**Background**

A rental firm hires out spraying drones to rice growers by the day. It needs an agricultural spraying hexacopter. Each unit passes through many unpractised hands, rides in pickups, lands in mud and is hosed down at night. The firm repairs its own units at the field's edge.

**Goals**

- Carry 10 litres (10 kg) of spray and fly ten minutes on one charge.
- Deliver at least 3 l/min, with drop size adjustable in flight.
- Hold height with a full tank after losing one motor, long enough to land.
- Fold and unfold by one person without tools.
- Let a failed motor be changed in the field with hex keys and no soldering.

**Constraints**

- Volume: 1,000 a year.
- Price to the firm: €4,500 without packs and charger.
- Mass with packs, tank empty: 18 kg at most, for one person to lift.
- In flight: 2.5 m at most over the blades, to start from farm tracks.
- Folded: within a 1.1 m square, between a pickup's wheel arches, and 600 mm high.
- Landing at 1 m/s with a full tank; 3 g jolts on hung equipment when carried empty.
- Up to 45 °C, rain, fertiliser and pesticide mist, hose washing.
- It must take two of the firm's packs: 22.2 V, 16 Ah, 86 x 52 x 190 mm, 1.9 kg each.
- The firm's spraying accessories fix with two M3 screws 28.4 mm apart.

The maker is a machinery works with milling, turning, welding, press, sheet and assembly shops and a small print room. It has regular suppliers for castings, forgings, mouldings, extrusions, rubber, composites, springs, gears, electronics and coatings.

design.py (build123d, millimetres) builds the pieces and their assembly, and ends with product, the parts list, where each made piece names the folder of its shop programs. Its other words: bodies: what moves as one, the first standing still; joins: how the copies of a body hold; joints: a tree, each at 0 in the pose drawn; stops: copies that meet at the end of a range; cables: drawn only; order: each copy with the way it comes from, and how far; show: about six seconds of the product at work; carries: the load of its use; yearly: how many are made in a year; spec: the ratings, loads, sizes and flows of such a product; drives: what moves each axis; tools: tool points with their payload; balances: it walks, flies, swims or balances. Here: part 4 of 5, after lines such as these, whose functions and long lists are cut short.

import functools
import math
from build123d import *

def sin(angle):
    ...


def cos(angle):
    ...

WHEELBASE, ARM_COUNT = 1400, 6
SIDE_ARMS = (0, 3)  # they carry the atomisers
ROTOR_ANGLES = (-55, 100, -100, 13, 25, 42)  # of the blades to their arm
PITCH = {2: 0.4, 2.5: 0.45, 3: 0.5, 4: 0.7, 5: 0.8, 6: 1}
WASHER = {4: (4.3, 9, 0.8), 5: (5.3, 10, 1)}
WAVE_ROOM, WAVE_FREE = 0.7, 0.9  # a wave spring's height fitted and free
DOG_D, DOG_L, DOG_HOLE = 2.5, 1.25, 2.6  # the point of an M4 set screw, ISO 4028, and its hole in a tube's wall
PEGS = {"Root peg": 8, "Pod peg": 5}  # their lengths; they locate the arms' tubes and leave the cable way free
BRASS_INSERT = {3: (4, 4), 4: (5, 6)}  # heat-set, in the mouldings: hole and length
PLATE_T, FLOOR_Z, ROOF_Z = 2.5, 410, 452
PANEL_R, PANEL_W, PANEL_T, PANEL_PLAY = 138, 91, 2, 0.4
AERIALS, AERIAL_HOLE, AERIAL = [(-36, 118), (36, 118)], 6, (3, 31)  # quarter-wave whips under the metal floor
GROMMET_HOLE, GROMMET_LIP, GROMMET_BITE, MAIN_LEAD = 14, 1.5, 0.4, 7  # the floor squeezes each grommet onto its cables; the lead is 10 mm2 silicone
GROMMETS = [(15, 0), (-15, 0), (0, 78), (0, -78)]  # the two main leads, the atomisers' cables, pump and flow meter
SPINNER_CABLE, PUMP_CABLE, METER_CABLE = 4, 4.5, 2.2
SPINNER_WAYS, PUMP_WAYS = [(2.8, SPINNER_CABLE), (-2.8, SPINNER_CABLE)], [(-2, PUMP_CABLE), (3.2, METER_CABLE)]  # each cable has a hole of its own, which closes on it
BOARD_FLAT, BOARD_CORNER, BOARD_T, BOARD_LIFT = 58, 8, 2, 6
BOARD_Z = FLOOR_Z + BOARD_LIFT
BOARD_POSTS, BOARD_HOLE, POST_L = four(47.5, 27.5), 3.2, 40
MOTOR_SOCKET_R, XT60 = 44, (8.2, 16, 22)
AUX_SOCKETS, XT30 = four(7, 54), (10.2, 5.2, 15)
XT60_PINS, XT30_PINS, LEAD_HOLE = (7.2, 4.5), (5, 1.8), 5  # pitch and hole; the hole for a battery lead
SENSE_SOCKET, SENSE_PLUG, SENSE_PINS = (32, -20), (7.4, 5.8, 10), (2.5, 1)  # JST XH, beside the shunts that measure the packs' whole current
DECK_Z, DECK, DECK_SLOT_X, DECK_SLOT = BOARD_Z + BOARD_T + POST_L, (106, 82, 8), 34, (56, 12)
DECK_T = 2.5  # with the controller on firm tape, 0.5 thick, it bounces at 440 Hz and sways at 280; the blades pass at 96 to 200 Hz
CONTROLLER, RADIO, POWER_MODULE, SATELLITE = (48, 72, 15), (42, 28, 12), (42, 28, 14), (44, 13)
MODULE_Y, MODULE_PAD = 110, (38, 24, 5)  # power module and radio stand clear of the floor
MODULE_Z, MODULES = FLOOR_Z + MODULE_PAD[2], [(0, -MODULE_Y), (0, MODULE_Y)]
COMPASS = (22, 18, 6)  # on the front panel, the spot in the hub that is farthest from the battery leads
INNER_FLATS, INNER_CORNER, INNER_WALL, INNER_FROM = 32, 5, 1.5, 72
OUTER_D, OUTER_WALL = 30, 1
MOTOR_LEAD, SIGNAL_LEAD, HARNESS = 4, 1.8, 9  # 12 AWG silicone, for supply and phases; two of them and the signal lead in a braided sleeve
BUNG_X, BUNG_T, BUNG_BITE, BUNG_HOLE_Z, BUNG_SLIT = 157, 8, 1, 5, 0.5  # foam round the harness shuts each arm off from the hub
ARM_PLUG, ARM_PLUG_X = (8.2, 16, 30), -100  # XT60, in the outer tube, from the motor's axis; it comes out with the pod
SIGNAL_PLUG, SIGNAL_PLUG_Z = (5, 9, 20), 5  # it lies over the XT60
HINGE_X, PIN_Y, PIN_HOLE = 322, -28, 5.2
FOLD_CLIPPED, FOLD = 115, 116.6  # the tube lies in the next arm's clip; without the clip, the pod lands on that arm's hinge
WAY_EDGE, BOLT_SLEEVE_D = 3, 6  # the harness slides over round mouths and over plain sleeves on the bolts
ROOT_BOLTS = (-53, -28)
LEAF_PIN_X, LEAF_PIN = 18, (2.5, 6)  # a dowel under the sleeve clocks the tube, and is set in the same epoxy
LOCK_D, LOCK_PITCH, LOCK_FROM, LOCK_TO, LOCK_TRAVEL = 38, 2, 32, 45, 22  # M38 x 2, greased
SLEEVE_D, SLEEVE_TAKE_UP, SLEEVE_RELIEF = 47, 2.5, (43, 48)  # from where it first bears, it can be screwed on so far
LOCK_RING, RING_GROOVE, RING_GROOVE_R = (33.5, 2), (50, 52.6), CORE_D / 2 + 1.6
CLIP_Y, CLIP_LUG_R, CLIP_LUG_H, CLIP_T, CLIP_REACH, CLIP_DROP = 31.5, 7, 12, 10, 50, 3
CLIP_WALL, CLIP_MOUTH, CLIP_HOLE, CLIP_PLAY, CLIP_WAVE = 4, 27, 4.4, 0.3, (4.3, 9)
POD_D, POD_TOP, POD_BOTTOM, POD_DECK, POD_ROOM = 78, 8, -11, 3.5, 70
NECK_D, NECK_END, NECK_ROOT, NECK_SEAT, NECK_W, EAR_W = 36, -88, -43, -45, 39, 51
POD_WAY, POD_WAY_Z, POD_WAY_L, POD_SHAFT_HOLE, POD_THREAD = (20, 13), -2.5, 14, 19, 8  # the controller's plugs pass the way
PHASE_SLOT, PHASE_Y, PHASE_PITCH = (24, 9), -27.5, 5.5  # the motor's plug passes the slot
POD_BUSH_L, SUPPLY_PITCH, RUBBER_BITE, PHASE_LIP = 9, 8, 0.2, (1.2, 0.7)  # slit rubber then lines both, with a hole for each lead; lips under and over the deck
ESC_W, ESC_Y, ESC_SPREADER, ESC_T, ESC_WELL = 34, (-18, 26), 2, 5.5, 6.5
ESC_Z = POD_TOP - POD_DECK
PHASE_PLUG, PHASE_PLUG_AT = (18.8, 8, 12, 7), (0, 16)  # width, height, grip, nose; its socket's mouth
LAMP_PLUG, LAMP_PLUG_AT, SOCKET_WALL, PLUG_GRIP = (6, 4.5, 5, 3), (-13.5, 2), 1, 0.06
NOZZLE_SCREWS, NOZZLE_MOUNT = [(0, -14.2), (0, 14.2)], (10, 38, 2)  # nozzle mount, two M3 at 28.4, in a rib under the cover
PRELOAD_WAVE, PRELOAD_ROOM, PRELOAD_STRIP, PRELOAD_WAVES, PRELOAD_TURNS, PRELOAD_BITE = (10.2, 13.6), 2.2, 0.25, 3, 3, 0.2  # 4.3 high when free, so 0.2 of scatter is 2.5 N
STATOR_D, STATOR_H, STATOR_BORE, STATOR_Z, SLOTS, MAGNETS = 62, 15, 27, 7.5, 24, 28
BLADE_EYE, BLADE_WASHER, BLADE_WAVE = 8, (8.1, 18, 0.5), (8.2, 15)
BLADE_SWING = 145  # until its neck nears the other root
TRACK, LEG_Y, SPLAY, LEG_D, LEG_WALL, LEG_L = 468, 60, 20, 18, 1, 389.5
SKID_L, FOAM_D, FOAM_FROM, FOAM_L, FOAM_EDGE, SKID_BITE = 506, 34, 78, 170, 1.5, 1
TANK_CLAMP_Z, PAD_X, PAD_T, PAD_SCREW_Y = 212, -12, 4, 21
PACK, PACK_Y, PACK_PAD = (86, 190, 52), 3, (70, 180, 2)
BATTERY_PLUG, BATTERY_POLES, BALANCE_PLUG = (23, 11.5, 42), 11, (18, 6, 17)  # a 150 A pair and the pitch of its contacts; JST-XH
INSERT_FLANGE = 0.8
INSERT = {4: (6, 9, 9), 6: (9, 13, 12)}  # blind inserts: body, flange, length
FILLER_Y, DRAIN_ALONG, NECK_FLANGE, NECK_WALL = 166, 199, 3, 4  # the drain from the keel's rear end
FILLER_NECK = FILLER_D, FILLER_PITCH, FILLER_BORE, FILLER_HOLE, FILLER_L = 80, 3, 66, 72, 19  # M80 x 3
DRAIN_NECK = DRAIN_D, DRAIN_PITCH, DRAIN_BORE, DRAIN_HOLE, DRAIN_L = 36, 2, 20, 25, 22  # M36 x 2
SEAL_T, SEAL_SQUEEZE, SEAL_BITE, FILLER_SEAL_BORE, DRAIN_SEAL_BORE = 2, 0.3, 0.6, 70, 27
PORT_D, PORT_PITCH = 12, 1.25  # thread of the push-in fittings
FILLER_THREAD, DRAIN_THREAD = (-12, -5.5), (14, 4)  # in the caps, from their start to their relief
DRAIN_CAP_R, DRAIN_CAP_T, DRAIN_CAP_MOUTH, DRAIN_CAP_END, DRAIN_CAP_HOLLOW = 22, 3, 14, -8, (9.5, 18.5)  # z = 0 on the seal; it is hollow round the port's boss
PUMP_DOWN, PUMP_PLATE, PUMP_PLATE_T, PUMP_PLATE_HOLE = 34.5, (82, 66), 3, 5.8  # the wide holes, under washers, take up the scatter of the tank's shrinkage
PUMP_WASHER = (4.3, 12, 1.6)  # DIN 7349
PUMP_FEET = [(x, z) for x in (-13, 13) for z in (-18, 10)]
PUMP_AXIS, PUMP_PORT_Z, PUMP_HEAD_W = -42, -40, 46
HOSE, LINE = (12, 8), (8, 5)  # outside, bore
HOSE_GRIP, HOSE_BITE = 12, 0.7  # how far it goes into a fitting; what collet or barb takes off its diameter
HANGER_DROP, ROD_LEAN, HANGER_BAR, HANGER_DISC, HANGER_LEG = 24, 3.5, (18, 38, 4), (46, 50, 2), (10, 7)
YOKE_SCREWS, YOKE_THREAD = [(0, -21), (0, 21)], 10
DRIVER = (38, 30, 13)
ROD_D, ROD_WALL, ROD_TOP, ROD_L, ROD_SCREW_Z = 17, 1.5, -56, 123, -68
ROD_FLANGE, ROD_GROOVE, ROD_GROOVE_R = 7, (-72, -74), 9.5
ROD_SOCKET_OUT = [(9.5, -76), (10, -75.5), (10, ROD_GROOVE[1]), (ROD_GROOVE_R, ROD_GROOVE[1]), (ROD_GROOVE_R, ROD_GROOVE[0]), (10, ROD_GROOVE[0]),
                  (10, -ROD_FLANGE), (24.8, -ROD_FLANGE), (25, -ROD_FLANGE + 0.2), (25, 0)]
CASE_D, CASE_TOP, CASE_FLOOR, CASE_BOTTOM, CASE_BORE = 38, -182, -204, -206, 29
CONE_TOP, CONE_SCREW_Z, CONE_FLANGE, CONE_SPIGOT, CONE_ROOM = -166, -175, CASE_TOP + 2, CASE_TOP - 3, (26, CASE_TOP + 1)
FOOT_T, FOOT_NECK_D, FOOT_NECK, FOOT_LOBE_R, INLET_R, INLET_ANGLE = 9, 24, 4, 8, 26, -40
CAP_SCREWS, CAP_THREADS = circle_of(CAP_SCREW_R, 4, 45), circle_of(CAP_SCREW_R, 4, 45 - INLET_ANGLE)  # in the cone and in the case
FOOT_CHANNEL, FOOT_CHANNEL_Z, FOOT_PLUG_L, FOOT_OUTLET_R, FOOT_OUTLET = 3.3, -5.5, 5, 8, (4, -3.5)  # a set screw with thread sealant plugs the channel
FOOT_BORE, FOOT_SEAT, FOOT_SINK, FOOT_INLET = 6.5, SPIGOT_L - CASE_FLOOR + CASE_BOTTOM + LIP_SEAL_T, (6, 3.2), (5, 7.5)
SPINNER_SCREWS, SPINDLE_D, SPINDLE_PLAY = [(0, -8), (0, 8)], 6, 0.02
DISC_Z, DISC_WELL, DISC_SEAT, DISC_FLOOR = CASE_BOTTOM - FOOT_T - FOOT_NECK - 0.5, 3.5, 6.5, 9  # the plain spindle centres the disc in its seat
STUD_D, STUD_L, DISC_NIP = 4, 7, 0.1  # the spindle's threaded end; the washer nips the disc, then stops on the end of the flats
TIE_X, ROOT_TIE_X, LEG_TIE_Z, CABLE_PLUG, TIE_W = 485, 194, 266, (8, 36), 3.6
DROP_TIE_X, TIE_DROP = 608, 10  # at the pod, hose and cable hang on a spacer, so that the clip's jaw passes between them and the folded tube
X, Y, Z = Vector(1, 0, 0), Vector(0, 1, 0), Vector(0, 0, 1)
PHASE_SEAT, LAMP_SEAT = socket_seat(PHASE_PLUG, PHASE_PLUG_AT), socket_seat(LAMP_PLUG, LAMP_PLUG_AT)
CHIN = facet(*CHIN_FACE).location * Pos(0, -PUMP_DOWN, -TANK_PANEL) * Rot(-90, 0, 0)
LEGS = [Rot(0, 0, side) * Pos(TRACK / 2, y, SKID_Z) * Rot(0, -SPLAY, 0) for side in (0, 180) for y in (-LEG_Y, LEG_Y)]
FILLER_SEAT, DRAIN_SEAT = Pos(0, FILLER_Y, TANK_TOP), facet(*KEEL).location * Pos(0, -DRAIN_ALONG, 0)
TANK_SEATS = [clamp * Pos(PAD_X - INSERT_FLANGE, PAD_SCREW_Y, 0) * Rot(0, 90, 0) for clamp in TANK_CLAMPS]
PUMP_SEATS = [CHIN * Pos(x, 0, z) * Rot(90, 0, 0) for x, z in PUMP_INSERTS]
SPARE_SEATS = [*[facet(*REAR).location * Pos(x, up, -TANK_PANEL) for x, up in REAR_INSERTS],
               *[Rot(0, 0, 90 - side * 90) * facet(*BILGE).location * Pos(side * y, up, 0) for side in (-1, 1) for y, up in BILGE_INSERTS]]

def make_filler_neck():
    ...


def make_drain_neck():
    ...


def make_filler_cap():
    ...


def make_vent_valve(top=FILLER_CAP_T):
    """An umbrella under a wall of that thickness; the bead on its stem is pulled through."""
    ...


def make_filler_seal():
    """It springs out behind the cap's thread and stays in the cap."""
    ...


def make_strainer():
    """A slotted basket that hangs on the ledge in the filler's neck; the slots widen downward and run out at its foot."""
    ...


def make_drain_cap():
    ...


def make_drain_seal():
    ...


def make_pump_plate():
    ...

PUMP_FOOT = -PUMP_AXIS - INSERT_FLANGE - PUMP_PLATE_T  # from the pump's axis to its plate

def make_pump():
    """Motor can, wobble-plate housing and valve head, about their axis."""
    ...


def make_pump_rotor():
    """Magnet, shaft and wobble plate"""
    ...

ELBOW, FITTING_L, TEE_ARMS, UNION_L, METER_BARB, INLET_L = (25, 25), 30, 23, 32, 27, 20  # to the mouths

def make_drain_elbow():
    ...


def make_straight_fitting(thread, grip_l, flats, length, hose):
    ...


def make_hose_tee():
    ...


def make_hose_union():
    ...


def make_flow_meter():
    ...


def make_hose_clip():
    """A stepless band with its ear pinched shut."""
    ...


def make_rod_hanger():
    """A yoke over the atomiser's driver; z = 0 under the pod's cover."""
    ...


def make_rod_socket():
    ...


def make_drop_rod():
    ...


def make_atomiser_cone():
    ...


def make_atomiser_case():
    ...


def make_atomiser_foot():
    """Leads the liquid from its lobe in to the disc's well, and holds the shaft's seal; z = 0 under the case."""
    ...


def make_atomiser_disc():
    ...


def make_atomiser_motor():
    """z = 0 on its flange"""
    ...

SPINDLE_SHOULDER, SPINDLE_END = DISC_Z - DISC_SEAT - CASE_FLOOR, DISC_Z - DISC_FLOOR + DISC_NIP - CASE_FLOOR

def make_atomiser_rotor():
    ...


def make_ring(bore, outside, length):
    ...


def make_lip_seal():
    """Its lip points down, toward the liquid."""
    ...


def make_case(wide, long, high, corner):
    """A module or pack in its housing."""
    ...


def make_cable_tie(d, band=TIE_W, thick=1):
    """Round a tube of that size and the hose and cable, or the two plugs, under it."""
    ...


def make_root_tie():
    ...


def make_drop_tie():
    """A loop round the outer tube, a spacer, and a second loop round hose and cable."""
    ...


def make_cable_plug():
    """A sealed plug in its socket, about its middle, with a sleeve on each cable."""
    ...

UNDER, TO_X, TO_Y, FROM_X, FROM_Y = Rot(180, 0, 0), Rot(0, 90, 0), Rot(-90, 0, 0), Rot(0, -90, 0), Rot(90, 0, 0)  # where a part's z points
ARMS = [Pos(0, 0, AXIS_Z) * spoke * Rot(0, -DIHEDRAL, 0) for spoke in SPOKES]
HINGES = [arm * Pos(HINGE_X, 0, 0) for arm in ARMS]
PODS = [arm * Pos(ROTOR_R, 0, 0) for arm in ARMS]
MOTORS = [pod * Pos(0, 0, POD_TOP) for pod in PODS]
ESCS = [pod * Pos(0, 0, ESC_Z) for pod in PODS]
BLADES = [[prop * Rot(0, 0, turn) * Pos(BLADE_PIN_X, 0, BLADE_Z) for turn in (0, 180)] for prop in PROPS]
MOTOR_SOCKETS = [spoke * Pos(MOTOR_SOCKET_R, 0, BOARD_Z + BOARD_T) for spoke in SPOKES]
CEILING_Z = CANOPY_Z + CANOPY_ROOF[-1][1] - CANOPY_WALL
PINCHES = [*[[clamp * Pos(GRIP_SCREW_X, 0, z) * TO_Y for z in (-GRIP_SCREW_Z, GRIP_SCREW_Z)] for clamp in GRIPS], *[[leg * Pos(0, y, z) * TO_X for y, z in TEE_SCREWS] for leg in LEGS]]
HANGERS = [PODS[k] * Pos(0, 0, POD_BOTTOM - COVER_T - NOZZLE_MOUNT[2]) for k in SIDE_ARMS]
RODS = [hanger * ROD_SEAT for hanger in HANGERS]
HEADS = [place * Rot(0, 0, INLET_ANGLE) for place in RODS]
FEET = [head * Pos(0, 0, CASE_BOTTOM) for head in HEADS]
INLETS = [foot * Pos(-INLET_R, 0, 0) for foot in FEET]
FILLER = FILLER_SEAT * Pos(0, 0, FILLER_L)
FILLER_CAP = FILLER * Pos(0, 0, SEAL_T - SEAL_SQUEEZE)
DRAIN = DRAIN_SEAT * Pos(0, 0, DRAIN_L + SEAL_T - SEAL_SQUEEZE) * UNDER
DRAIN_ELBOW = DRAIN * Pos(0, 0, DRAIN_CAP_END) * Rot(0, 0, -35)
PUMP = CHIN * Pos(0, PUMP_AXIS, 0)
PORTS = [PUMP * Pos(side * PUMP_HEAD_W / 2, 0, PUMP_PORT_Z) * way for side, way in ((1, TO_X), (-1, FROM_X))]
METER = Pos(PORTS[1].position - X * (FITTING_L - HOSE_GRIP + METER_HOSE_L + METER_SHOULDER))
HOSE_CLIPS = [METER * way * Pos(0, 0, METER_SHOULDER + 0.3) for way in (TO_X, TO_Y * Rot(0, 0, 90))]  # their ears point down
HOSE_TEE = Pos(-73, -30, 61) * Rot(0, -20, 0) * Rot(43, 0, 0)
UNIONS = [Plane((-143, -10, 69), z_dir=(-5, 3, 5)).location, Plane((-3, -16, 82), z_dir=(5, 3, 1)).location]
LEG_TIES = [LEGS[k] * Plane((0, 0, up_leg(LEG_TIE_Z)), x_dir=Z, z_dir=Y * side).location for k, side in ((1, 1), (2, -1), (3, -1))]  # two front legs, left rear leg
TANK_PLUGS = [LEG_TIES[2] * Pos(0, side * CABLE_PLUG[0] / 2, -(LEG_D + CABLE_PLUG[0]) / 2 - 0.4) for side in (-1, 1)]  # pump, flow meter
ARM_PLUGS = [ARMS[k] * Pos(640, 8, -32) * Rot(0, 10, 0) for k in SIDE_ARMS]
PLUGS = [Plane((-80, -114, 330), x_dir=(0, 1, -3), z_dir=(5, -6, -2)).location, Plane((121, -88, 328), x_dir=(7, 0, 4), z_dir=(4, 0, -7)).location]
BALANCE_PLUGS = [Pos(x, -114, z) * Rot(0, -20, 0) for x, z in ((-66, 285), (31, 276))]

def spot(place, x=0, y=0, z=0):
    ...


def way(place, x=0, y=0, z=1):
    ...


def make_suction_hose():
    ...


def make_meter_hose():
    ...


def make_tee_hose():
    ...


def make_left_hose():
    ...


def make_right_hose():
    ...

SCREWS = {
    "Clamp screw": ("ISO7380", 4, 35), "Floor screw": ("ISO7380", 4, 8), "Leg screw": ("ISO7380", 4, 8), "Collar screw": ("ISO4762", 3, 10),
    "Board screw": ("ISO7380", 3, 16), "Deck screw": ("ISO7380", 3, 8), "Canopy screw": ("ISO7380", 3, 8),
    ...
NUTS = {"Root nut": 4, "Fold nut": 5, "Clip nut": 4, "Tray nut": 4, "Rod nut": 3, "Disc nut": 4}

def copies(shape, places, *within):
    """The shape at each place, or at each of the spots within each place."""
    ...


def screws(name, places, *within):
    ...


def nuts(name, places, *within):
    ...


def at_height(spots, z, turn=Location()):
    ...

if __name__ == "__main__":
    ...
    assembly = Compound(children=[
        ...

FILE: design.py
        *screws("Tank screw", TANK_SEATS, (0, 0, INSERT_FLANGE + PAD_T)),  # Tank screw
        FILLER_SEAT * make_filler_neck(),  # Filler neck-1
        DRAIN_SEAT * make_drain_neck(),  # Drain neck-1
        FILLER_SEAT * Pos(0, 0, NECK_FLANGE) * make_strainer(),  # Strainer-1
        FILLER_CAP * make_filler_cap(),  # Filler cap-1
        FILLER_CAP * Pos(0, 0, -SEAL_T) * make_filler_seal(),  # Filler seal-1
        FILLER_CAP * make_vent_valve(),  # Vent valve-1
        DRAIN * make_drain_seal(),  # Drain seal-1
        DRAIN * make_drain_cap(),  # Drain cap-1
        DRAIN_ELBOW * make_drain_elbow(),  # Drain elbow-1
        CHIN * Pos(0, -INSERT_FLANGE, 0) * FROM_Y * make_pump_plate(),  # Pump plate-1
        *copies(make_ring(*PUMP_WASHER), PUMP_SEATS, (0, 0, INSERT_FLANGE + PUMP_PLATE_T)),  # Pump washer
        *screws("Pump screw", PUMP_SEATS, (0, 0, INSERT_FLANGE + PUMP_PLATE_T + PUMP_WASHER[2])),  # Pump screw
        *screws("Pump foot screw", [CHIN], *[Pos(x, -INSERT_FLANGE, z) * TO_Y for x, z in PUMP_FEET]),  # Pump foot screw
        PUMP * make_pump(),  # Pump-1
        PUMP * make_pump_rotor(),  # Pump rotor-1
        *copies(make_straight_fitting(PORT_D, 6, 18, FITTING_L, HOSE), PORTS),  # Pump fitting
        make_suction_hose(),  # Suction hose-1
        PORTS[1] * Pos(0, 0, FITTING_L - HOSE_GRIP) * make_meter_hose(),  # Meter hose-1
        METER * make_flow_meter(),  # Flow meter-1
        make_tee_hose(),  # Tee hose-1
        *copies(make_hose_clip(), HOSE_CLIPS),  # Hose clip
        HOSE_TEE * make_hose_tee(),  # Hose tee-1
        make_left_hose(),  # Left hose-1
        make_right_hose(),  # Right hose-1
        *copies(make_hose_union(), UNIONS),  # Hose union

        *copies(make_rod_hanger(), HANGERS),  # Rod hanger
        *screws("Hanger screw", HANGERS, *at_height(NOZZLE_SCREWS, -HANGER_BAR[2] - HANGER_DISC[2], UNDER)),  # Hanger screw
        *copies(make_case(*DRIVER, 2), RODS),  # Atomiser driver
        *copies(make_rod_socket(), RODS),  # Rod socket
        *screws("Yoke screw", RODS, *at_height(YOKE_SCREWS, -ROD_FLANGE, UNDER)),  # Yoke screw
        *copies(make_drop_rod(), RODS),  # Drop rod

        *screws("Rod bolt", RODS, Pos(0, -ROD_SOCKET_OUT[1][0], ROD_SCREW_Z) * FROM_Y),  # Rod bolt
        *nuts("Rod nut", RODS, Pos(0, ROD_SOCKET_OUT[1][0], ROD_SCREW_Z) * TO_Y),  # Rod nut
        *copies(make_atomiser_cone(), RODS),  # Atomiser cone
        *screws("Cone screw", RODS, Pos(0, ROD_D / 2 + SCREWS["Cone screw"][2], CONE_SCREW_Z) * TO_Y),  # Cone screw
        *screws("Cap screw", RODS, *at_height(CAP_SCREWS, CONE_FLANGE)),  # Cap screw
        *copies(make_atomiser_case(), HEADS),  # Atomiser case
        *copies(make_atomiser_motor(), HEADS, (0, 0, CASE_FLOOR)),  # Atomiser motor
        *copies(make_atomiser_rotor(), HEADS, (0, 0, CASE_FLOOR)),  # Atomiser rotor
        *copies(make_atomiser_foot(), FEET),  # Atomiser foot
        *copies(make_lip_seal(), FEET, (0, 0, -FOOT_SEAT)),  # Shaft seal
        *screws("Atomiser screw", FEET, *at_height(SPINNER_SCREWS, FOOT_SINK[1] - FOOT_T - FOOT_NECK, UNDER)),  # Atomiser screw
        *screws("Channel plug", FEET, Pos(-INLET_R - FOOT_LOBE_R, 0, FOOT_CHANNEL_Z) * FROM_X),  # Channel plug
        *copies(make_straight_fitting(6, 3.5, 11, INLET_L, LINE), INLETS),  # Inlet fitting
        *copies(make_atomiser_disc(), HEADS, (0, 0, DISC_Z)),  # Atomiser disc
        *copies(make_ring(*WASHER[4]), HEADS, Pos(0, 0, DISC_Z - DISC_FLOOR) * UNDER),  # Disc washer
        *nuts("Disc nut", HEADS, Pos(0, 0, DISC_Z - DISC_FLOOR - WASHER[4][2]) * UNDER),  # Disc nut
        *copies(make_cable_tie(OUTER_D), [ARMS[k] for k in SIDE_ARMS], (TIE_X, 0, 0)),  # Cable tie
        *copies(make_drop_tie(), [ARMS[k] for k in SIDE_ARMS], (DROP_TIE_X, 0, 0)),  # Drop tie
        *copies(make_root_tie(), [ARMS[k] for k in SIDE_ARMS], (ROOT_TIE_X, 0, 0)),  # Root tie
        *copies(make_cable_tie(LEG_D), LEG_TIES),  # Leg tie
        *copies(make_cable_plug(), ARM_PLUGS + TANK_PLUGS[:1]),  # Cable plug
        TANK_PLUGS[1] * make_cable_plug(),  # Meter plug-1
    ])


# ---------------------------------------------------------------- product

def named(piece, count, group=0):
    """The names of that many copies, in the group-th run of them."""
    return [f"{piece}-{group * count + k + 1}" for k in range(count)]


def of(group, *pieces):
    """The copies of one arm, leg or atomiser; (name, count) where it has several."""
    return [name for piece in pieces for name in named(*(piece if isinstance(piece, tuple) else (piece, 1)), group)]


def lamp_of(k):
    return ("Green lamp-1", "Orange lamp-1", "Orange lamp-2", "Green lamp-2", "Blue lamp-1", "Blue lamp-2")[k]


def blades_of(k):
    return named("Blade CCW" if k % 2 else "Blade CW", 2, k // 2)


BLACK, GREY, SILVER, WHITE, NYLON = "#1c1e21 anodised aluminium", "#2b2e32 anodised aluminium", "aluminium", "#f1f2f3 plastic", "#1e2022 plastic"
ALLOY = "aluminium 6061-T6"
MADE = {
    (ALLOY, BLACK): ["Bottom plate", "Top plate", "Inner clamp", "Outer clamp", "Outer tube", "Motor base", "Motor bell", "Blade hub", "Blade strap", "Pump plate", "Rod hanger", "Rod socket",
                     "Drop rod", "Atomiser cone"],
    ("aluminium A380", "#1c1e21 paint"): ["Motor pod", "Pod cover"],
    ("aluminium 6063-T6", GREY): ["Inner tube"],
    ("aluminium 7075-T6", BLACK): ["Leg", "Skid"],
    (ALLOY, SILVER): ["Battery tray", "Controller deck", "Atomiser case", "Atomiser foot"],
    ("stainless steel 303", "stainless steel"): ["Motor shaft", "Blade bush"],
    ("ASA", WHITE): ["Side panel", "Rear panel", "Canopy", "Root collar"],
    ("PA6-GF30", NYLON): ["Hinge root", "Hinge leaf", "Lock sleeve", "Leg socket", "Tray clamp", "Tank clamp", "Skid tee"],
    ("PA6", NYLON): ["Arm clip"],
    ("PP", WHITE): ["Strainer"],
    ("HDPE", "#f0eee2 plastic"): ["Tank", "Filler neck", "Drain neck"],
    ("PP", NYLON): ["Filler cap", "Drain cap"],
    ("acetal (POM)", "#55595c plastic"): ["Atomiser disc"],
    ("rubber FKM", "black rubber"): ["Filler seal", "Drain seal"],
    ("rubber EPDM", "black rubber"): ["Pack pad"],
    ("foam", "black rubber"): ["Panel seal", "Canopy seal", "Arm bung", "Module pad"],  # closed-cell EPDM
    ("FR4", "green"): ["Distribution board"]}
pieces = {name: {"folder": name.lower().replace(" ", "_"), "material": material, "finish": finish} for (material, finish), names in MADE.items() for name in names}


def thread(male, d, pitch, start, end):
    return {"male": male, "d": d, "pitch": pitch, "from": start, "to": end}


pieces["Hinge leaf"]["threads"] = [thread(True, LOCK_D, LOCK_PITCH, [LOCK_FROM, 0, 0], [LOCK_TO, 0, 0])]
pieces["Lock sleeve"]["threads"] = [thread(False, LOCK_D, LOCK_PITCH, [LOCK_FROM - 1, 0, 0], [SLEEVE_RELIEF[0], 0, 0])]
for name, (d, pitch, bore, seat, length) in (("Filler neck", FILLER_NECK), ("Drain neck", DRAIN_NECK)):
    pieces[name]["threads"] = [thread(True, d, pitch, [0, 0, length], [0, 0, NECK_FLANGE + 1.5 * pitch])]
pieces["Filler cap"]["threads"] = [thread(False, FILLER_D, FILLER_PITCH, *[[0, 0, z] for z in FILLER_THREAD])]
pieces["Drain cap"]["threads"] = [thread(False, DRAIN_D, DRAIN_PITCH, *[[0, 0, z] for z in DRAIN_THREAD]), thread(False, PORT_D, PORT_PITCH, [0, 0, DRAIN_CAP_END], [0, 0, 0])]


def bought(name, finish, material, grams, *threads):
    return {"bought": name, "finish": finish, "material": material, "grams": grams, **({"threads": list(threads)} if threads else {})}


def hose(size, grams):
    return {**bought(f"polyurethane hose {size[0]} x {size[1]}", "#e6e4c4 plastic", "TPU", grams), "tube": size[0]}


MOTOR = "frameless outrunner motor 6215, 24 slots, 28 magnets, 180 rpm/V, 44 V 80 A peak"
PUMP_UNIT = "brushless motor 44 V 60 W with driver and diaphragm pump head, 5 l/min, stops itself at 3.5 bar, IP67"
SPINNER = "brushless motor 28 mm, 44 V 150 W, 16000 rpm"  # its 0.09 N m spin 2.1 l/min off the rim at full speed, and half the pump's flow at 13500 rpm
YELLOW = "#e8b52a plastic"
pieces |= {name: {"bought": f"{standard} M{d}x{length}", "finish": "stainless steel"} for name, (standard, d, length) in SCREWS.items()}
pieces |= {name: {"bought": f"ISO10511 M{d}", "finish": "stainless steel"} for name, d in NUTS.items()}
pieces |= {name: bought(f"dog-point set screw M4 x {length}, ISO 4028", "stainless steel", "stainless steel 304", length / 12, thread(True, 4, PITCH[4], [0, 0, length - DOG_L], [0, 0, 0]))
           for name, length in PEGS.items()}
pieces |= {name: {**bought(f"wave spring washer {bore} x {outside}, {force} N at {WAVE_ROOM}", "stainless steel", "stainless spring steel 301", 0.2), "flexible": True}
           for name, (bore, outside), force in (("Clip washer", CLIP_WAVE, 30), ("Blade spring", BLADE_WAVE, 60))}
pieces |= {
    "Fold washer": {"bought": "NYLON M5"}, "Blade washer": bought("nylon thrust washer 8.1 x 18 x 0.5", WHITE, "PA6", 0.1),
    "Disc washer": {"bought": "ISO7089 M4", "finish": "stainless steel"}, "Pump washer": bought("thick washer 4.3 x 12 x 1.6, DIN 7349", "blackened steel", "stainless steel 304", 1.2),
    "Tube pin": {"bought": f"ISO2338 {LEAF_PIN[0]}x{LEAF_PIN[1]}", "finish": "stainless steel"},
    **{name: {"bought": f"INSERT M{d}x{BRASS_INSERT[d][1]}"} for name, d in (("Grip insert", 3), ("Socket insert", 4), ("Tray insert", 4))},
    "Canopy nut": {"bought": "CLINCH M3"}, "Shaft clip": {"bought": "DIN6799 8"}, "Lock ring": {"bought": f"ORING {LOCK_RING[0]}x{LOCK_RING[1]}", "material": "rubber NBR"},
    "Bearing inner ring": {"bought": "BEARING 6900"}, "Bearing outer ring": {"bought": "BEARING 6900"},
    "Preload spring": {**bought(f"crest-to-crest wave spring {PRELOAD_WAVE[0]} x {PRELOAD_WAVE[1]}, 25 N at {PRELOAD_ROOM}", "stainless steel", "stainless spring steel 301", 0.4), "flexible": True},
    "Shaft seal": bought("PTFE lip seal 6 x 10 x 2, for dry running to 15 m/s", NYLON, "PTFE", 0.2),
    "Motor stator": bought(MOTOR, "copper", "electrical steel M270-35A", 170), "Motor rotor": bought(MOTOR, "steel", "mild steel S235", 75),
    "Motor controller": bought("sensorless motor controller 12S 80 A with current limit and CAN telemetry, potted", "#1d5c3a plastic", "FR4", 35),
    "Blade CW": bought("folding propeller blade 25 x 8.8 in, clockwise, carbon-filled nylon", NYLON, "PA6-GF30", 36),
    "Blade CCW": bought("folding propeller blade 25 x 8.8 in, anticlockwise, carbon-filled nylon", NYLON, "PA6-GF30", 36),
    **{f"{colour} lamp": bought(f"LED navigation lamp 5 V 0.5 W, {colour.lower()}", f"{tint} plastic", "PC", 5) for colour, tint in (("Green", "#4be08a"), ("Orange", "#f08a5a"), ("Blue", "#6a5cf5"))},
    "Status lamp": bought("LED status lamp 5 V 0.5 W", "#9aa0a2 plastic", "PC", 9),
    "Flight controller": bought("agricultural flight controller 5 V 3 W with barometer and internally damped gyroscopes and accelerometers", "#33363a paint", ALLOY, 70),
    "Power module": bought("power module 44 V to 5 V 3 A with pack voltage sensing and shunt amplifier, potted, IP67", "#33363a paint", ALLOY, 35),
    "Radio receiver": bought("radio receiver 2.4 GHz with telemetry, 5 V 1 W, potted, IP67", NYLON, "ABS", 15),
    "Aerial": bought("whip aerial 2.4 GHz in a rubber foot, with coaxial lead", "black rubber", "rubber EPDM", 2),
    "Satellite receiver": bought("satellite receiver 5 V 0.5 W", NYLON, "ABS", 22), "Compass": bought("three-axis compass 5 V 0.1 W, potted", NYLON, "ABS", 4),
    "Arm plug": bought("XT60 in-line plug and socket, 60 A", YELLOW, "PA6", 7), "Signal plug": bought("latching in-line plug and socket, 3 poles, 3 A", NYLON, "PA6", 1),
    "Phase plug": bought("keyed plug, 3 poles with 4 mm contacts, 60 A, 100 A for 10 s", YELLOW, "PA6", 6), "Lamp plug": bought("keyed plug, 2 poles, 1 A", WHITE, "PA6", 0.2),
    "Sense plug": bought("JST-XH plug and board socket, 2 poles", WHITE, "PA6", 0.5),
    "Motor plug": bought("XT60 plug and board socket, 60 A", YELLOW, "PA6", 7), "Supply plug": bought("XT30 plug and board socket, 15 A", YELLOW, "PA6", 2),
    "Battery plug": bought("anti-spark plug and socket with 7 mm contacts, 150 A, 250 A for 10 s", YELLOW, "PA6", 26), "Balance plug": bought("JST-XH balance plug, 7 poles", WHITE, "PA6", 1),
    "Battery pack": bought("lithium polymer battery pack 6S 22.2 V 16 Ah 25C with thermistor and a protection board on its charging path only", NYLON, "PVC", 1900),
    "Pack strap": bought("hook-and-loop strap 25 x 600", "black fabric", "fabric", 12),
    **{name: bought("cable tie 3.6 x 150", NYLON, "PA6", 1) for name in ("Cable tie", "Leg tie")}, "Lead tie": bought("cable tie 2.5 x 100", NYLON, "PA6", 0.2),
    "Root tie": bought("latching cable band 17 x 150", NYLON, "PA6", 4), "Hose clip": bought("stepless one-ear hose clip 10.8 to 13.3, band 7", "stainless steel", "stainless steel 304", 1.8),
    "Drop tie": bought("double cable tie 3.6 x 200 with a spacer of 10", NYLON, "PA6", 1.5),
    "Cable plug": bought("sealed in-line plug and socket, 3 poles, 60 V 10 A", NYLON, "PVC", 4),
    # It lies beside the pump's plug; with its fourth pole, which is spare, neither mates with the other
    "Meter plug": bought("sealed in-line plug and socket, 4 poles, 30 V 2 A", NYLON, "PVC", 4),
    **{name: bought(f"slit rubber grommet {GROMMET_HOLE}, sealing on {what}", "black rubber", "rubber EPDM", 1)
       for name, what in (("Grommet", f"two cables of {SPINNER_CABLE}"), ("Pump grommet", f"cables of {PUMP_CABLE} and {METER_CABLE}"), ("Lead grommet", f"a cable of {MAIN_LEAD}"))},
    "Floor valve": bought("rubber umbrella valve 16, opens without preload", "black rubber", "rubber EPDM", 0.3),
    "Vent valve": bought("rubber umbrella and duckbill valve 16, lets air in freely and out at 0.03 bar", "black rubber", "rubber FKM", 0.5),
    "Cable bush": bought("slit oval rubber cable bush 20 x 13, for three leads", "black rubber", "rubber EPDM", 2),
    "Phase grommet": bought("slit oval rubber grommet 24 x 9, for three leads of 4", "black rubber", "silicone", 1),
    "Root plug": bought("rubber blanking plug 6, head 18", "black rubber", "rubber EPDM", 0.5), "Bolt sleeve": bought("nylon spacer 6 x 4.2 x 29", WHITE, "PA6", 0.5),
    "Board spacer": bought("nylon spacer 6 x 3.2 x 6", WHITE, "PA6", 0.2),
    "Board post": bought("hexagon standoff M3 x 40", SILVER, ALLOY, 2.5, thread(False, 3, 0.5, [0, 0, 0], [0, 0, 9]), thread(False, 3, 0.5, [0, 0, POST_L], [0, 0, POST_L - 9])),
    "Skid sleeve": bought(f"foam sleeve for tube {LEG_D}, {FOAM_D} x {FOAM_L}", "#4a4f52 rubber", "foam", 11), "Skid cap": bought("rubber tube cap 18", "black rubber", "rubber EPDM", 3),
    **{name: bought(f"blind, knurled and barbed heat-set insert M{d}", "stainless steel", "stainless steel 304", d - 2.5, thread(False, d, PITCH[d], [0, 0, INSERT_FLANGE], [0, 0, 1.3 - INSERT[d][2]]))
       for name, d in (("Tank insert", 6), ("Fitting insert", 4))},
    "Pump": bought(PUMP_UNIT, NYLON, "PA6-GF30", 300, *[thread(False, 3, 0.5, [x, PUMP_FOOT, z], [x, PUMP_FOOT - 8, z]) for x, z in PUMP_FEET],
                   *[thread(False, PORT_D, PORT_PITCH, [side * PUMP_HEAD_W / 2, 0, PUMP_PORT_Z], [side * (PUMP_HEAD_W / 2 - 7), 0, PUMP_PORT_Z]) for side in (-1, 1)]),
    "Pump rotor": bought(PUMP_UNIT, "steel", "stainless steel 304", 88),
    "Pump fitting": bought("push-in fitting 12, straight, with sealed thread", "stainless steel", "stainless steel 304", 18, thread(True, PORT_D, PORT_PITCH, [0, 0, 0], [0, 0, -6])),
    "Inlet fitting": bought("anti-drip check valve, spring-loaded, opens at 0.2 bar, push-in 8 to sealed thread", "stainless steel", "stainless steel 304", 9, thread(True, 6, 1, [0, 0, 0], [0, 0, -3.5])),
    "Drain elbow": bought("push-in swivel elbow 12, with sealed thread", NYLON, "acetal (POM)", 12, thread(True, PORT_D, PORT_PITCH, [0, 0, 0], [0, 0, 7])),
    "Hose tee": bought("push-in tee 12 to 8 and 8", NYLON, "acetal (POM)", 10), "Hose union": bought("push-in union 8", NYLON, "acetal (POM)", 4),
    "Flow meter": bought("turbine flow meter 0.3 to 6 l/min, 5 V", WHITE, "acetal (POM)", 20),
    "Suction hose": hose(HOSE, 23), "Meter hose": hose(HOSE, 3), "Tee hose": hose(HOSE, 9), "Left hose": hose(LINE, 3), "Right hose": hose(LINE, 3),
    "Atomiser driver": bought("brushless motor driver 44 V 7 A, IP55", SILVER, ALLOY, 26),
    "Atomiser motor": bought(SPINNER, BLACK, ALLOY, 54, *[thread(False, 3, 0.5, [x, y, 0], [x, y, 6]) for x, y in SPINNER_SCREWS]),
    "Atomiser rotor": bought(SPINNER, "steel", "stainless steel 304", 17, thread(True, STUD_D, PITCH[STUD_D], [0, 0, SPINDLE_END], [0, 0, SPINDLE_END - STUD_L]))}

PANEL_NAMES = ["Rear panel-1", *named("Side panel", 5)]
INSERT_NAMES = named("Tank insert", 4) + named("Fitting insert", len(PUMP_SEATS + SPARE_SEATS))
FLOOR_RUBBERS, BOARD_PLUGS = ["Grommet-1", "Pump grommet-1", *named("Lead grommet", 2)], [*named("Motor plug", 6), *named("Supply plug", 4), "Sense plug-1"]
TANK_PLUG_NAMES = ["Cable plug-3", "Meter plug-1"]
FITTINGS = [name for piece in ("Leg socket", "Tray clamp", "Tank clamp", "Skid tee") for name in named(piece, len(LEGS))]
# The screws and inserts of each fitting, by their numbers
PINCHED = {name: [sum(map(len, PINCHES[:k])) + j + 1 for j in range(len(PINCHES[k]))] for k, name in enumerate(FITTINGS)}
bodies = {"frame": ["Bottom plate-1"], "pump rotor": ["Pump rotor-1"], "filler cap": ["Filler cap-1", "Filler seal-1", "Vent valve-1"]}
joints = [{"name": "pump", "type": "hinge", "on": "frame", "moves": "pump rotor", "at": spot(PUMP), "axis": way(PUMP)},
          {"name": "filler", "type": "screw", "on": "frame", "moves": "filler cap", "at": spot(FILLER), "axis": Z, "pitch": FILLER_PITCH, "range": [0, 360 * 15 / FILLER_PITCH], "comes_out": True}]
drives = [{"joint": "pump", "by": ["Pump-1", "Pump rotor-1"], "rated": 0.15, "peak": 0.3, "speed": 3800 * 6}]
stops = []
joins = [
    *[[nut, "Top plate-1", "press"] for nut in named("Canopy nut", 6)],
    *[[grommet, "Bottom plate-1", "snap"] for grommet in FLOOR_RUBBERS + named("Floor valve", 2) + named("Aerial", 2)],
    *[[plug, "Distribution board-1", "solder"] for plug in BOARD_PLUGS],
    ["Status lamp-1", "Rear panel-1", "glue"], ["Flight controller-1", "Controller deck-1", "glue"], ["Satellite receiver-1", "Canopy-1", "glue"],
    ["Compass-1", "Side panel-3", "glue"], ["Canopy seal-1", "Top plate-1", "glue"], *[[seal, panel, "glue"] for seal, panel in zip(named("Panel seal", 6), PANEL_NAMES)],
    *[[pad, "Battery tray-1", "glue"] for pad in named("Pack pad", 2)],
    *[[pad, other, "glue"] for pad, module in zip(named("Module pad", 2), ("Power module-1", "Radio receiver-1")) for other in ("Bottom plate-1", module)],
    *[[f"Leg-{k % len(LEGS) + 1}", name, "clamp"] for k, name in enumerate(FITTINGS)], *[[f"Skid-{k // 2 + 1}", tee, "clamp"] for k, tee in enumerate(named("Skid tee", 4))],
    *[[f"Grip insert-{n}", name, "press"] for name, numbers in PINCHED.items() for n in numbers],
    *[[insert, name, "press"] for k in range(4) for name, inserts in zip(of(k, "Leg socket", "Tray clamp"), (of(k, ("Socket insert", 2)), of(k, "Tray insert"))) for insert in inserts],
    *[[f"{piece}-{k + 1}", f"Skid-{k // 2 + 1}", "press"] for k in range(4) for piece in ("Skid sleeve", "Skid cap")],
    *[[strap, other, "tie"] for strap in named("Pack strap", 2) for other in ("Battery tray-1", *named("Battery pack", 2))],
    *[[f"Leg tie-{k}", f"Leg-{k + 1}", "tie"] for k in (1, 2, 3)], *[["Leg tie-3", plug, "tie"] for plug in TANK_PLUG_NAMES],
    ["Vent valve-1", "Filler cap-1", "snap"], ["Filler seal-1", "Filler cap-1", "press"],
    # The necks are spin-welded; the inserts are pressed hot into blind bosses, so no hole goes through the wall
    ["Filler neck-1", "Tank-1", "weld"], ["Drain neck-1", "Tank-1", "weld"], ["Strainer-1", "Filler neck-1", "rests"],
    *[[insert, "Tank-1", "press"] for insert in INSERT_NAMES],
    ["Hose clip-1", "Meter hose-1", "clamp"], ["Hose clip-2", "Tee hose-1", "clamp"],
    *[[hose_name, fitting, "press"] for hose_name, ends in (
        ("Suction hose-1", ("Drain elbow-1", "Pump fitting-1")), ("Meter hose-1", ("Pump fitting-2", "Flow meter-1")), ("Tee hose-1", ("Flow meter-1", "Hose tee-1")),
        ("Left hose-1", ("Hose tee-1", "Hose union-1")), ("Right hose-1", ("Hose tee-1", "Hose union-2"))) for fitting in ends]]
UNLOCKED = 360 * LOCK_TRAVEL / LOCK_PITCH


def stowed(k):
    """An arm unlocked, with both blades laid back along its tube."""
    n = k % ARM_COUNT + 1
    return {f"lock {n}": UNLOCKED, f"rotor {n}": 90 - ROTOR_ANGLES[n - 1], f"blade {n}a": 80, f"blade {n}b": -80}


for k, hinge in enumerate(HINGES):
    n, behind, up = k + 1, (k - 1) % ARM_COUNT + 1, way(hinge)
    bodies[f"arm {n}"] = [lamp_of(k), *of(k, "Hinge leaf", "Outer tube", "Tube pin", "Arm plug", "Signal plug", "Motor pod", ("Neck screw", 4), "Pod peg", "Cable bush", "Pod cover", ("Cover screw", 4),
                                          "Motor controller", "Phase grommet", "Phase plug", "Lamp plug", ("Lamp screw", 2), "Motor base", ("Motor screw", 4), "Motor stator", ("Bearing outer ring", 2))]
    bodies[f"sleeve {n}"], bodies[f"clip {n}"] = of(k, "Lock sleeve", "Lock ring"), of(k, "Arm clip")
    bodies[f"rotor {n}"] = of(k, "Motor bell", "Motor rotor", "Motor shaft", "Preload spring", "Shaft clip", ("Bearing inner ring", 2), "Blade hub", ("Hub screw", 2), ("Blade bush", 2),
                              ("Blade washer", 4), ("Blade spring", 2), "Blade strap", ("Blade pin", 2))  # balanced as one, without its blades, which come in matched pairs
    joints += [
        {"name": f"fold {n}", "type": "hinge", "on": "frame", "moves": f"arm {n}", "at": spot(hinge, y=PIN_Y), "axis": -up, "range": [0, FOLD],
         "after": {**stowed(k), **stowed(k - 1), f"fold {behind}": 90}, "holds_by": of(k, "Lock sleeve", "Hinge root")},
        {"name": f"lock {n}", "type": "screw", "on": f"arm {n}", "moves": f"sleeve {n}", "at": spot(hinge), "axis": way(hinge, 1, 0, 0), "pitch": LOCK_PITCH, "range": [0, UNLOCKED], "comes_out": True,
         "holds_by": of(k, "Lock ring", "Hinge leaf")},
        {"name": f"clip {n}", "type": "hinge", "on": "frame", "moves": f"clip {n}", "at": spot(hinge, y=CLIP_Y), "axis": -up, "range": [0, 180], "holds_by": of(k, "Clip washer", "Arm clip")},
        {"name": f"rotor {n}", "type": "hinge", "on": f"arm {n}", "moves": f"rotor {n}", "at": spot(MOTORS[k]), "axis": up}]
    for side, (letter, name) in enumerate(zip("ab", blades_of(k))):
        bodies[f"blade {n}{letter}"] = [name]
        joints.append({"name": f"blade {n}{letter}", "type": "hinge", "on": f"rotor {n}", "moves": f"blade {n}{letter}", "at": spot(BLADES[k][side]), "axis": up,
                       "range": [-BLADE_SWING, BLADE_SWING], "holds_by": [named("Blade washer", 4, k)[2 * side + 1], name]})
    drives.append({"joint": f"rotor {n}", "by": of(k, "Motor stator", "Motor rotor"), "rated": 1.6, "peak": 4, "speed": 6000 * 6})
    stops += [{"joint": f"fold {n}", "at": 0, "between": of(k, "Hinge leaf", "Hinge root")}, {"joint": f"fold {n}", "at": FOLD, "between": [f"Motor pod-{n}", f"Hinge root-{behind}"]}]
    stops += [{"joint": f"clip {n}", "at": end, "between": of(k, "Arm clip", "Hinge root")} for end in (0, 180)]
    joins += [[*of(k, a, b), how] for a, b, how in (
        ("Inner tube", "Inner clamp", "clamp"), ("Inner tube", "Outer clamp", "clamp"), ("Inner tube", "Hinge root", "glue"), ("Outer tube", "Hinge leaf", "glue"), ("Outer tube", "Motor pod", "clamp"),
        ("Tube pin", "Hinge leaf", "glue"), ("Motor stator", "Motor base", "glue"), ("Motor rotor", "Motor bell", "glue"), ("Motor shaft", "Motor bell", "press"),
        ("Shaft clip", "Motor shaft", "snap"), ("Cable bush", "Motor pod", "press"), ("Root plug", "Hinge root", "press"),
        ("Phase grommet", "Motor pod", "snap"), ("Phase plug", "Motor controller", "press"), ("Lamp plug", "Motor controller", "press"))]
    joins += [[bung, f"Inner tube-{n}", "press"] for bung in named("Arm bung", 2, k)]
    joins += [[bush, f"Blade hub-{n}", "press"] for bush in named("Blade bush", 2, k)]
    joins += [[ring, f"Motor base-{n}", "glue"] for ring in named("Bearing outer ring", 2, k)]

for j, k in enumerate(SIDE_ARMS):
    bodies[f"arm {k + 1}"] += of(j, "Rod hanger", ("Hanger screw", 2), "Atomiser driver", "Rod socket", ("Yoke screw", 2), "Drop rod", "Rod bolt", "Rod nut", "Atomiser cone", "Cone screw", ("Cap screw", 4),
                                 "Atomiser case", "Atomiser motor", "Atomiser foot", "Shaft seal", ("Atomiser screw", 2), "Channel plug", "Inlet fitting", "Cable tie", "Drop tie", "Cable plug")
    bodies[f"disc {j + 1}"] = of(j, "Atomiser disc", "Atomiser rotor", "Disc washer", "Disc nut")
    joints.append({"name": f"atomiser {j + 1}", "type": "hinge", "on": f"arm {k + 1}", "moves": f"disc {j + 1}", "at": spot(FEET[j]), "axis": way(FEET[j])})
    drives.append({"joint": f"atomiser {j + 1}", "by": of(j, "Atomiser motor", "Atomiser rotor"), "rated": 0.09, "peak": 0.15, "speed": 16000 * 6})
    joins += [[*of(j, a, b), "glue"] for a, b in (("Atomiser driver", "Rod socket"), ("Drop rod", "Rod socket"), ("Drop rod", "Atomiser cone"))]
    joins += [[f"Root tie-{j + 1}", f"Inner tube-{k + 1}", "tie"], *[[tie, f"Outer tube-{k + 1}", "tie"] for tie in of(j, "Cable tie", "Drop tie")], [*of(j, "Shaft seal", "Atomiser foot"), "press"]]


# Rails
#   44.4 V: two 6S packs (400 A) in series through their 150 A plugs, 10 mm2 to the coated distribution board. Pulling either plug cuts every drive.
#     Full and spraying, it takes 6 x 13 + 2 x 4 + 1.4 + 0.4 = 88 A in hover, 107 A in a 30 degree bank and 106 A with a rotor out; at 42 V, 93, 113 and 112 A.
#     Eight shunts on the board, side by side, carry all of it; the power module reports their current and the packs' voltage to the flight controller: home at 43.2 V, land at 42.
#     The flight controller allows 150 A without a time limit (1.48 x the weight, 1.42 at 42 V) and 180 A (1.7 g) for 10 s.
#     Beyond that it stops the spray first, and only then takes off common throttle, so any one rotor can still give its peak thrust.
#     Nothing opens this rail in flight, since that would drop the aircraft: it has no fuse, and the packs' protection acts on charging only.
#   44.4 V, 13 A in hover, six times: an XT60 on the board, a braided harness through the arm, an XT60 at the pod.
#     Each controller limits its draw to the plugs' 60 A; peak thrust takes 55 A from the rail and 75 A in the windings.
#     Phases and supply are 12 AWG (3.3 mm2): 9 A/mm2 at rated torque, and 5 s at the peak warm them by 15 K.
#   44.4 V, fused at 7 A, four times: an XT30 on the board for the pump (1.4 A), each atomiser's driver (4 A) and the power module (0.4 A).
#   5 V, 3 A: from the power module to the flight controller, which feeds radio, satellite receiver, compass, status lamp and flow meter.
# Drives and sensors
#   Rotor motors: three phase leads to a plug on the pod's controller; the pod's lamp has a plug there too. Both are worked in the open cup, before the cover goes on.
#     The controller's CAN lead has a plug beside the pod's XT60, and runs in the harness to the flight controller.
#   Pump and atomisers: a three-core cable each, with an in-line plug. In the hub plus and minus go to the XT30, the pulses to the flight controller.
#     The atomiser's three phases run down inside its rod.
#   Flow meter (with an in-line plug that fits none of the 44.4 V ones), radio, satellite receiver, compass and status lamp: a cable each to the flight controller, which corrects the compass by the current.
#   The radio has a coaxial lead to each aerial. There are no brakes and no encoders.
#   Each inlet is a check valve that shuts under 0.2 bar when the pump stops: the vented tank gives 0.04 bar at most, and a 30 degree bank 0.07 more.

def cable(d, finish, *runs):
    """A cable along runs of (body, place, points in that place); at each point it lies on the circle through its neighbours."""
    stations = [(body, spot(place, *p)) for body, place, points in runs for p in points]
    steps = [b - a for (_, a), (_, b) in zip(stations, stations[1:])]
    ways = [steps[0], *[u / u.length ** 2 + v / v.length ** 2 for u, v in zip(steps, steps[1:])], steps[-1]]
    return {"d": d, "finish": finish, "through": [[body, point, heading.normalized()] for (body, point), heading in zip(stations, ways)]}


def fixed(*points, place=Location()):
    return "frame", place, points


def coil(x, turns, first, last):
    """Slack laid as a loose helix in a tube, from one height to another; the fold draws it straight, and it springs back."""
    count, points = round(6 * turns), []
    for k in range(count + 1):
        share, line = sin(90 * min(k / 3, (count - k) / 3, 1)), first + (last - first) * k / count
        points.append((x + COIL_PITCH * k / 6, share * COIL_R * sin(60 * k), line + share * (COIL_R * cos(60 * k) - line)))
    return points


def plug_end(body, place, end, inward=False):
    """The straight where a cable leaves, or enters, that end of an in-line plug."""
    return body, place, [(end * (CABLE_PLUG[1] / 2 + out), 0, 0) for out in ((3, 0) if inward else (0, 3))]


def pole(plug, side, end, inward=False):
    """The same for a battery plug: plus on side 1; end 1 is the pack's."""
    return fixed(*[(side * BATTERY_POLES / 2, 0, BATTERY_PLUG[2] / 2 + end * (BATTERY_PLUG[2] / 2 + out)) for out in ((3, 0) if inward else (0, 3))], place=PLUGS[plug])


def to_controller(x, end):
    """Up past the deck and into the flight controller's front (end 1) or rear."""
    return [(x, end * 60, 447), (x, end * 52, 459), (x, end * 44, CONTROLLER_Z - 1.5), (x, end * CONTROLLER[1] / 2, CONTROLLER_Z)]


def cores(root, socket, pulse_x):
    """The ends of a three-core cable in the hub: plus and minus to a supply socket, the pulses to the flight controller."""
    (x, y, z), (socket_x, socket_y) = root, socket
    end, pin = math.copysign(1, y), math.copysign(XT30_PINS[0] / 2, socket_x)
    supply = [cable(1.6, finish, fixed(root, (x, y, z + 2), (socket_x + 0.8 * u, end * 68, 439), (socket_x + u, end * 59, 440), (socket_x + u, socket_y, SUPPLY_Z + 2), (socket_x + u, socket_y, SUPPLY_Z)))
              for u, finish in ((pin, RED), (-pin, DARK))]
    return [*supply, cable(1.2, WHITE, fixed(root, (x, y, z + 2), (0.7 * pulse_x, end * 71, 436), *to_controller(pulse_x, end)))]


LAMP_CORE, LAMP_WAY = 1, [(-14.5, -14, -4.5), (-21, -14, -6), (-24, -7, -7.5), (-23.5, 3, -7.5), (-25.5, 7.5, -6.5), (-30, 9, -7.5)]
COIL_R, COIL_PITCH, CABLE_SAG = 9, 80, (48, 60)  # the last: of the atomisers' cables under the folds
RED, DARK, BROWN, PALE, COPPER = "#c8202a rubber", "black rubber", "#7a3b32 rubber", "#e3e6c8 plastic", "#b5651d plastic"
CONTROLLER_Z, SUPPLY_Z, SPLIT_Z = DECK_Z + DECK_T + CONTROLLER[2] / 2, BOARD_Z + BOARD_T + XT30[2], 420
PACK_END = PACK_Y - PACK[1] / 2
cables = []

for k, arm in enumerate(ARMS):
    moving = f"arm {k + 1}"
    braid, tails, plug, over = INNER_FROM + 12, ARM_PLUG_X - 16, ARM_PLUG_X + ARM_PLUG[2], (BOLT_SLEEVE_D + HARNESS) / 2 + 0.2
    board_edge, board_z = -ESC_W / 2, ESC_Z - (ESC_T + ESC_SPREADER) / 2
    cables.append(cable(HARNESS, "black fabric", fixed((braid, 0, BUNG_HOLE_Z), (BUNG_X - 10, 0, BUNG_HOLE_Z), *coil(BUNG_X + BUNG_T / 2, 7 / 6, BUNG_HOLE_Z, over),
                                                       *[(HINGE_X + x, 0, over) for x in ROOT_BOLTS], (HINGE_X - 10, 0, 5.5), place=arm),
                        (moving, HINGES[k], [(8, 0, 1.5), *coil(18, 3, 0, 0)]), (moving, PODS[k], [(tails, 0, 0)])))
    for side, finish in ((1, RED), (-1, DARK)):
        y, paired, apart = side * XT60_PINS[0] / 2, side * MOTOR_LEAD / 2, side * SUPPLY_PITCH / 2
        cables.append(cable(MOTOR_LEAD, finish, fixed((0, y, XT60[2]), (0, y, XT60[2] + 0.5), (3, y, XT60[2] + 7), (10.5, y, XT60[2] + 9.5), (18, y, XT60[2] + 6), place=MOTOR_SOCKETS[k]),
                            fixed((INNER_FROM + 1, 0.8 * y, 7.5), (braid, paired, BUNG_HOLE_Z - 0.8), place=arm)))
        cables.append(cable(MOTOR_LEAD, finish, (moving, PODS[k], [(tails, paired, -0.8), (ARM_PLUG_X, y, POD_WAY_Z)])))
        cables.append(cable(MOTOR_LEAD, finish, (moving, PODS[k], [(plug, y, POD_WAY_Z), *[(NECK_SEAT + x, apart, POD_WAY_Z) for x in (0, POD_BUSH_L, POD_BUSH_L + 2)], (board_edge, apart, board_z)])))
    slot = Vector(DECK_SLOT_X, 0).rotate(Axis.Z, 0 if cos(60 * k) > 0 else 180) + Y * 20 * sin(60 * k)
    cables.append(cable(SIGNAL_LEAD, WHITE, fixed((math.copysign(CONTROLLER[0] / 2, slot.X), slot.Y, CONTROLLER_Z), (slot.X * 0.88, slot.Y, CONTROLLER_Z - 2), (slot.X, slot.Y * 1.1, DECK_Z)),
                        fixed((54, 0, 19), (INNER_FROM, 0, 11), (braid, 0, BUNG_HOLE_Z + 2.5), place=arm)))
    cables.append(cable(SIGNAL_LEAD, WHITE, (moving, PODS[k], [(tails, 0, 2.5), (ARM_PLUG_X, 0, SIGNAL_PLUG_Z)])))
    cables.append(cable(SIGNAL_LEAD, WHITE, (moving, PODS[k], [(ARM_PLUG_X + SIGNAL_PLUG[2], 0, SIGNAL_PLUG_Z), (plug, 0, SIGNAL_PLUG_Z - 1),
                                                               *[(NECK_SEAT + x, 0, POD_WAY_Z) for x in (-3, 0, POD_BUSH_L, POD_BUSH_L + 2)], (board_edge, 0, board_z)])))
    bend = 3.1 * MOTOR_LEAD
    for x in (-PHASE_PITCH, 0, PHASE_PITCH):
        cables.append(cable(MOTOR_LEAD, DARK, (moving, MOTORS[k], [(x, PHASE_Y, STATOR_Z - 2), (x, PHASE_Y, -2)]),
                            (moving, ESCS[k], [(x, PHASE_Y + bend * (1 - cos(turn)), -bend * sin(turn)) for turn in (0, 30, 60, 90)]),
                            (moving, ESCS[k] * PHASE_SEAT, [(x, -0.2, PHASE_PLUG[2] + 4), (x, 0, PHASE_PLUG[2])])))
    for u, finish in ((LAMP_CORE / 2, RED), (-LAMP_CORE / 2, DARK)):
        cables.append(cable(LAMP_CORE, finish, (moving, ESCS[k] * LAMP_SEAT, [(0, u, LAMP_PLUG[2]), (0, u, LAMP_PLUG[2] + 4)]),
                            (moving, PODS[k], [*[(x, y, z + u) for x, y, z in LAMP_WAY], (-32 - u, 8.5, POD_BOTTOM)])))


def through_floor(x, y):
    """Straight up through a grommet."""
    return [(x, y, FLOOR_Z - PLATE_T - GROMMET_LIP - 1), (x, y, FLOOR_Z + GROMMET_LIP)]


PUMP_ROOT, METER_ROOT = [(x, GROMMETS[3][1], SPLIT_Z) for x, d in PUMP_WAYS]
cables += [
    # Packs, series link and main leads
    cable(MAIN_LEAD, RED, fixed((-8, PACK_END, 330), (-6, -108, 324), (-1, -133, 307), (-18, -154, 302)), pole(0, 1, 1, True)),
    cable(MAIN_LEAD, DARK, fixed((-16, PACK_END, 320), (-14, -108, 318), (-9, -133, 314), (-24, -155, 316)), pole(0, -1, 1, True)),
    cable(MAIN_LEAD, RED, fixed((80, PACK_END, 330), (84, -107, 323), (91, -129, 302), (114, -150, 281), (155, -97, 277)), pole(1, 1, 1, True)),
    cable(MAIN_LEAD, DARK, fixed((78, PACK_END, 305), (84, -105, 298), (108, -135, 274), (142, -118, 264)), pole(1, -1, 1, True)),
    cable(MAIN_LEAD, RED, pole(1, 1, -1), fixed((98, -79, 351), (55, -50, 353), (25, -16, 376), (*GROMMETS[0], 403), (*GROMMETS[0], BOARD_Z))),
    cable(MAIN_LEAD, DARK, pole(0, -1, -1), fixed((-89, -90, 345), (-69, -63, 354), (-31, -22, 374), (*GROMMETS[1], 403), (*GROMMETS[1], BOARD_Z))),
    cable(MAIN_LEAD, DARK, pole(0, 1, -1), fixed((-95, -83, 335), (-76, -66, 360), (-26, -66, 375), (18, -64, 379), (70, -76, 360)), pole(1, -1, -1, True)),
    *[cable(2.5, RED, fixed((x, PACK_END, z), (x + 1, -101, z - 2)), fixed((0, 0, BALANCE_PLUG[2] + 3), (0, 0, BALANCE_PLUG[2]), place=plug)) for (x, z), plug in zip(((-70, 322), (14, 314)), BALANCE_PLUGS)],
    # Pump and flow meter, to their plugs on the left rear leg and on to the hub
    cable(PUMP_CABLE, DARK, fixed((-21, 0, 33), (-32, 0, 32), place=PUMP), fixed((-58, -202, 135), (-93, -190, 128), (-132, -166, 148), (-170, -112, 184), (-164, -80, 225)), plug_end("frame", TANK_PLUGS[0], -1, True)),
    cable(PUMP_CABLE, DARK, plug_end("frame", TANK_PLUGS[0], 1), fixed((-128, -78, 312), (-100, -80, 352), (-45, -78, 378), (-10, -78, 388), *through_floor(*PUMP_ROOT[:2]), PUMP_ROOT)),
    *cores(PUMP_ROOT, AUX_SOCKETS[2], -16),
    cable(METER_CABLE, BROWN, fixed((-19, 0, 0), (-23, -0.5, -0.5), place=METER),
          fixed((-132, -170, 78), (-112, -176, 56), (-91, -184, 72), (-92, -184, 117), (-146, -152, 160), (-164, -108, 195), (-156, -78, 228)), plug_end("frame", TANK_PLUGS[1], -1, True)),
    cable(METER_CABLE, BROWN, plug_end("frame", TANK_PLUGS[1], 1), fixed((-121, -75, 312), (-88, -74, 354), (-40, -72, 379), (-4, -73, 389), *through_floor(*METER_ROOT[:2]), METER_ROOT, (1, -73, 434),
                                                                       *to_controller(0, -1))),
    # Power module with the shunts' lead, status lamp, radio with its aerials, compass and satellite receiver
    *[cable(2, finish, fixed((x, AUX_SOCKETS[3][1], SUPPLY_Z), (x, AUX_SOCKETS[3][1], SUPPLY_Z + 1), (x, -61, 441), (x + 1, -75, 434), (x + 2, -87, MODULE_Z + 9), (x + 2, POWER_MODULE[1] / 2 - MODULE_Y, MODULE_Z + 7)))
      for x, finish in ((AUX_SOCKETS[3][0] + XT30_PINS[0] / 2, RED), (AUX_SOCKETS[3][0] - XT30_PINS[0] / 2, DARK))],
    cable(2, WHITE, fixed(*[(*SENSE_SOCKET, BOARD_Z + BOARD_T + SENSE_PLUG[2] + up) for up in (0, 2)], (26, -22, 439), (12, -31, 443), (11.5, -50, 444), (12.5, -76, 443), (13, -98, 440),
                          (14, -108, MODULE_Z + POWER_MODULE[2]))),
    cable(3, DARK, fixed((-6, -108, MODULE_Z + POWER_MODULE[2]), (-6, -98, 440), (-8, -74, 444), *to_controller(-8, -1))),
    cable(2, DARK, fixed((4, -126, 440), (4, -110, 441), (7, -74, 444), *to_controller(8, -1))),
    cable(2.5, DARK, fixed((0, 108, MODULE_Z + RADIO[2]), (0, 98, 439), (0, 74, 444), *to_controller(0, 1))),
    *[cable(1.2, DARK, fixed((math.copysign(RADIO[0] / 2, x), y, MODULE_Z + 6), (0.75 * x, y, MODULE_Z + 7), (0.95 * x, y, MODULE_Z + 4), (x, y, FLOOR_Z + 2))) for x, y in AERIALS],
    cable(2, DARK, fixed((-6, PANEL_R - PANEL_T - COMPASS[2], 435), (-6, 120, 436), (-7, 98, 441), (-8, 74, 444), *to_controller(-8, 1))),
    cable(3, DARK, fixed((0, SATELLITE[0] / 2, CEILING_Z - 6), (2, 36, CEILING_Z - 10), (8, 54, 486), (9, 48, CONTROLLER_Z + 4), (9, CONTROLLER[1] / 2, CONTROLLER_Z)))]
LINE_RISE = [[(38, 10, 92), (90, 26, 113), (131, 36, 139), (164, 40, 170)], [(-172, 16, 105), (-180, 34, 142), (-176, 40, 175)]]
CABLE_LOOP = [[(192, 22, 285), (170, 12, 338), (160, 10, 384)], [(-207, 22, 288), (-186, 8, 336), (-171, -4, 380)]]
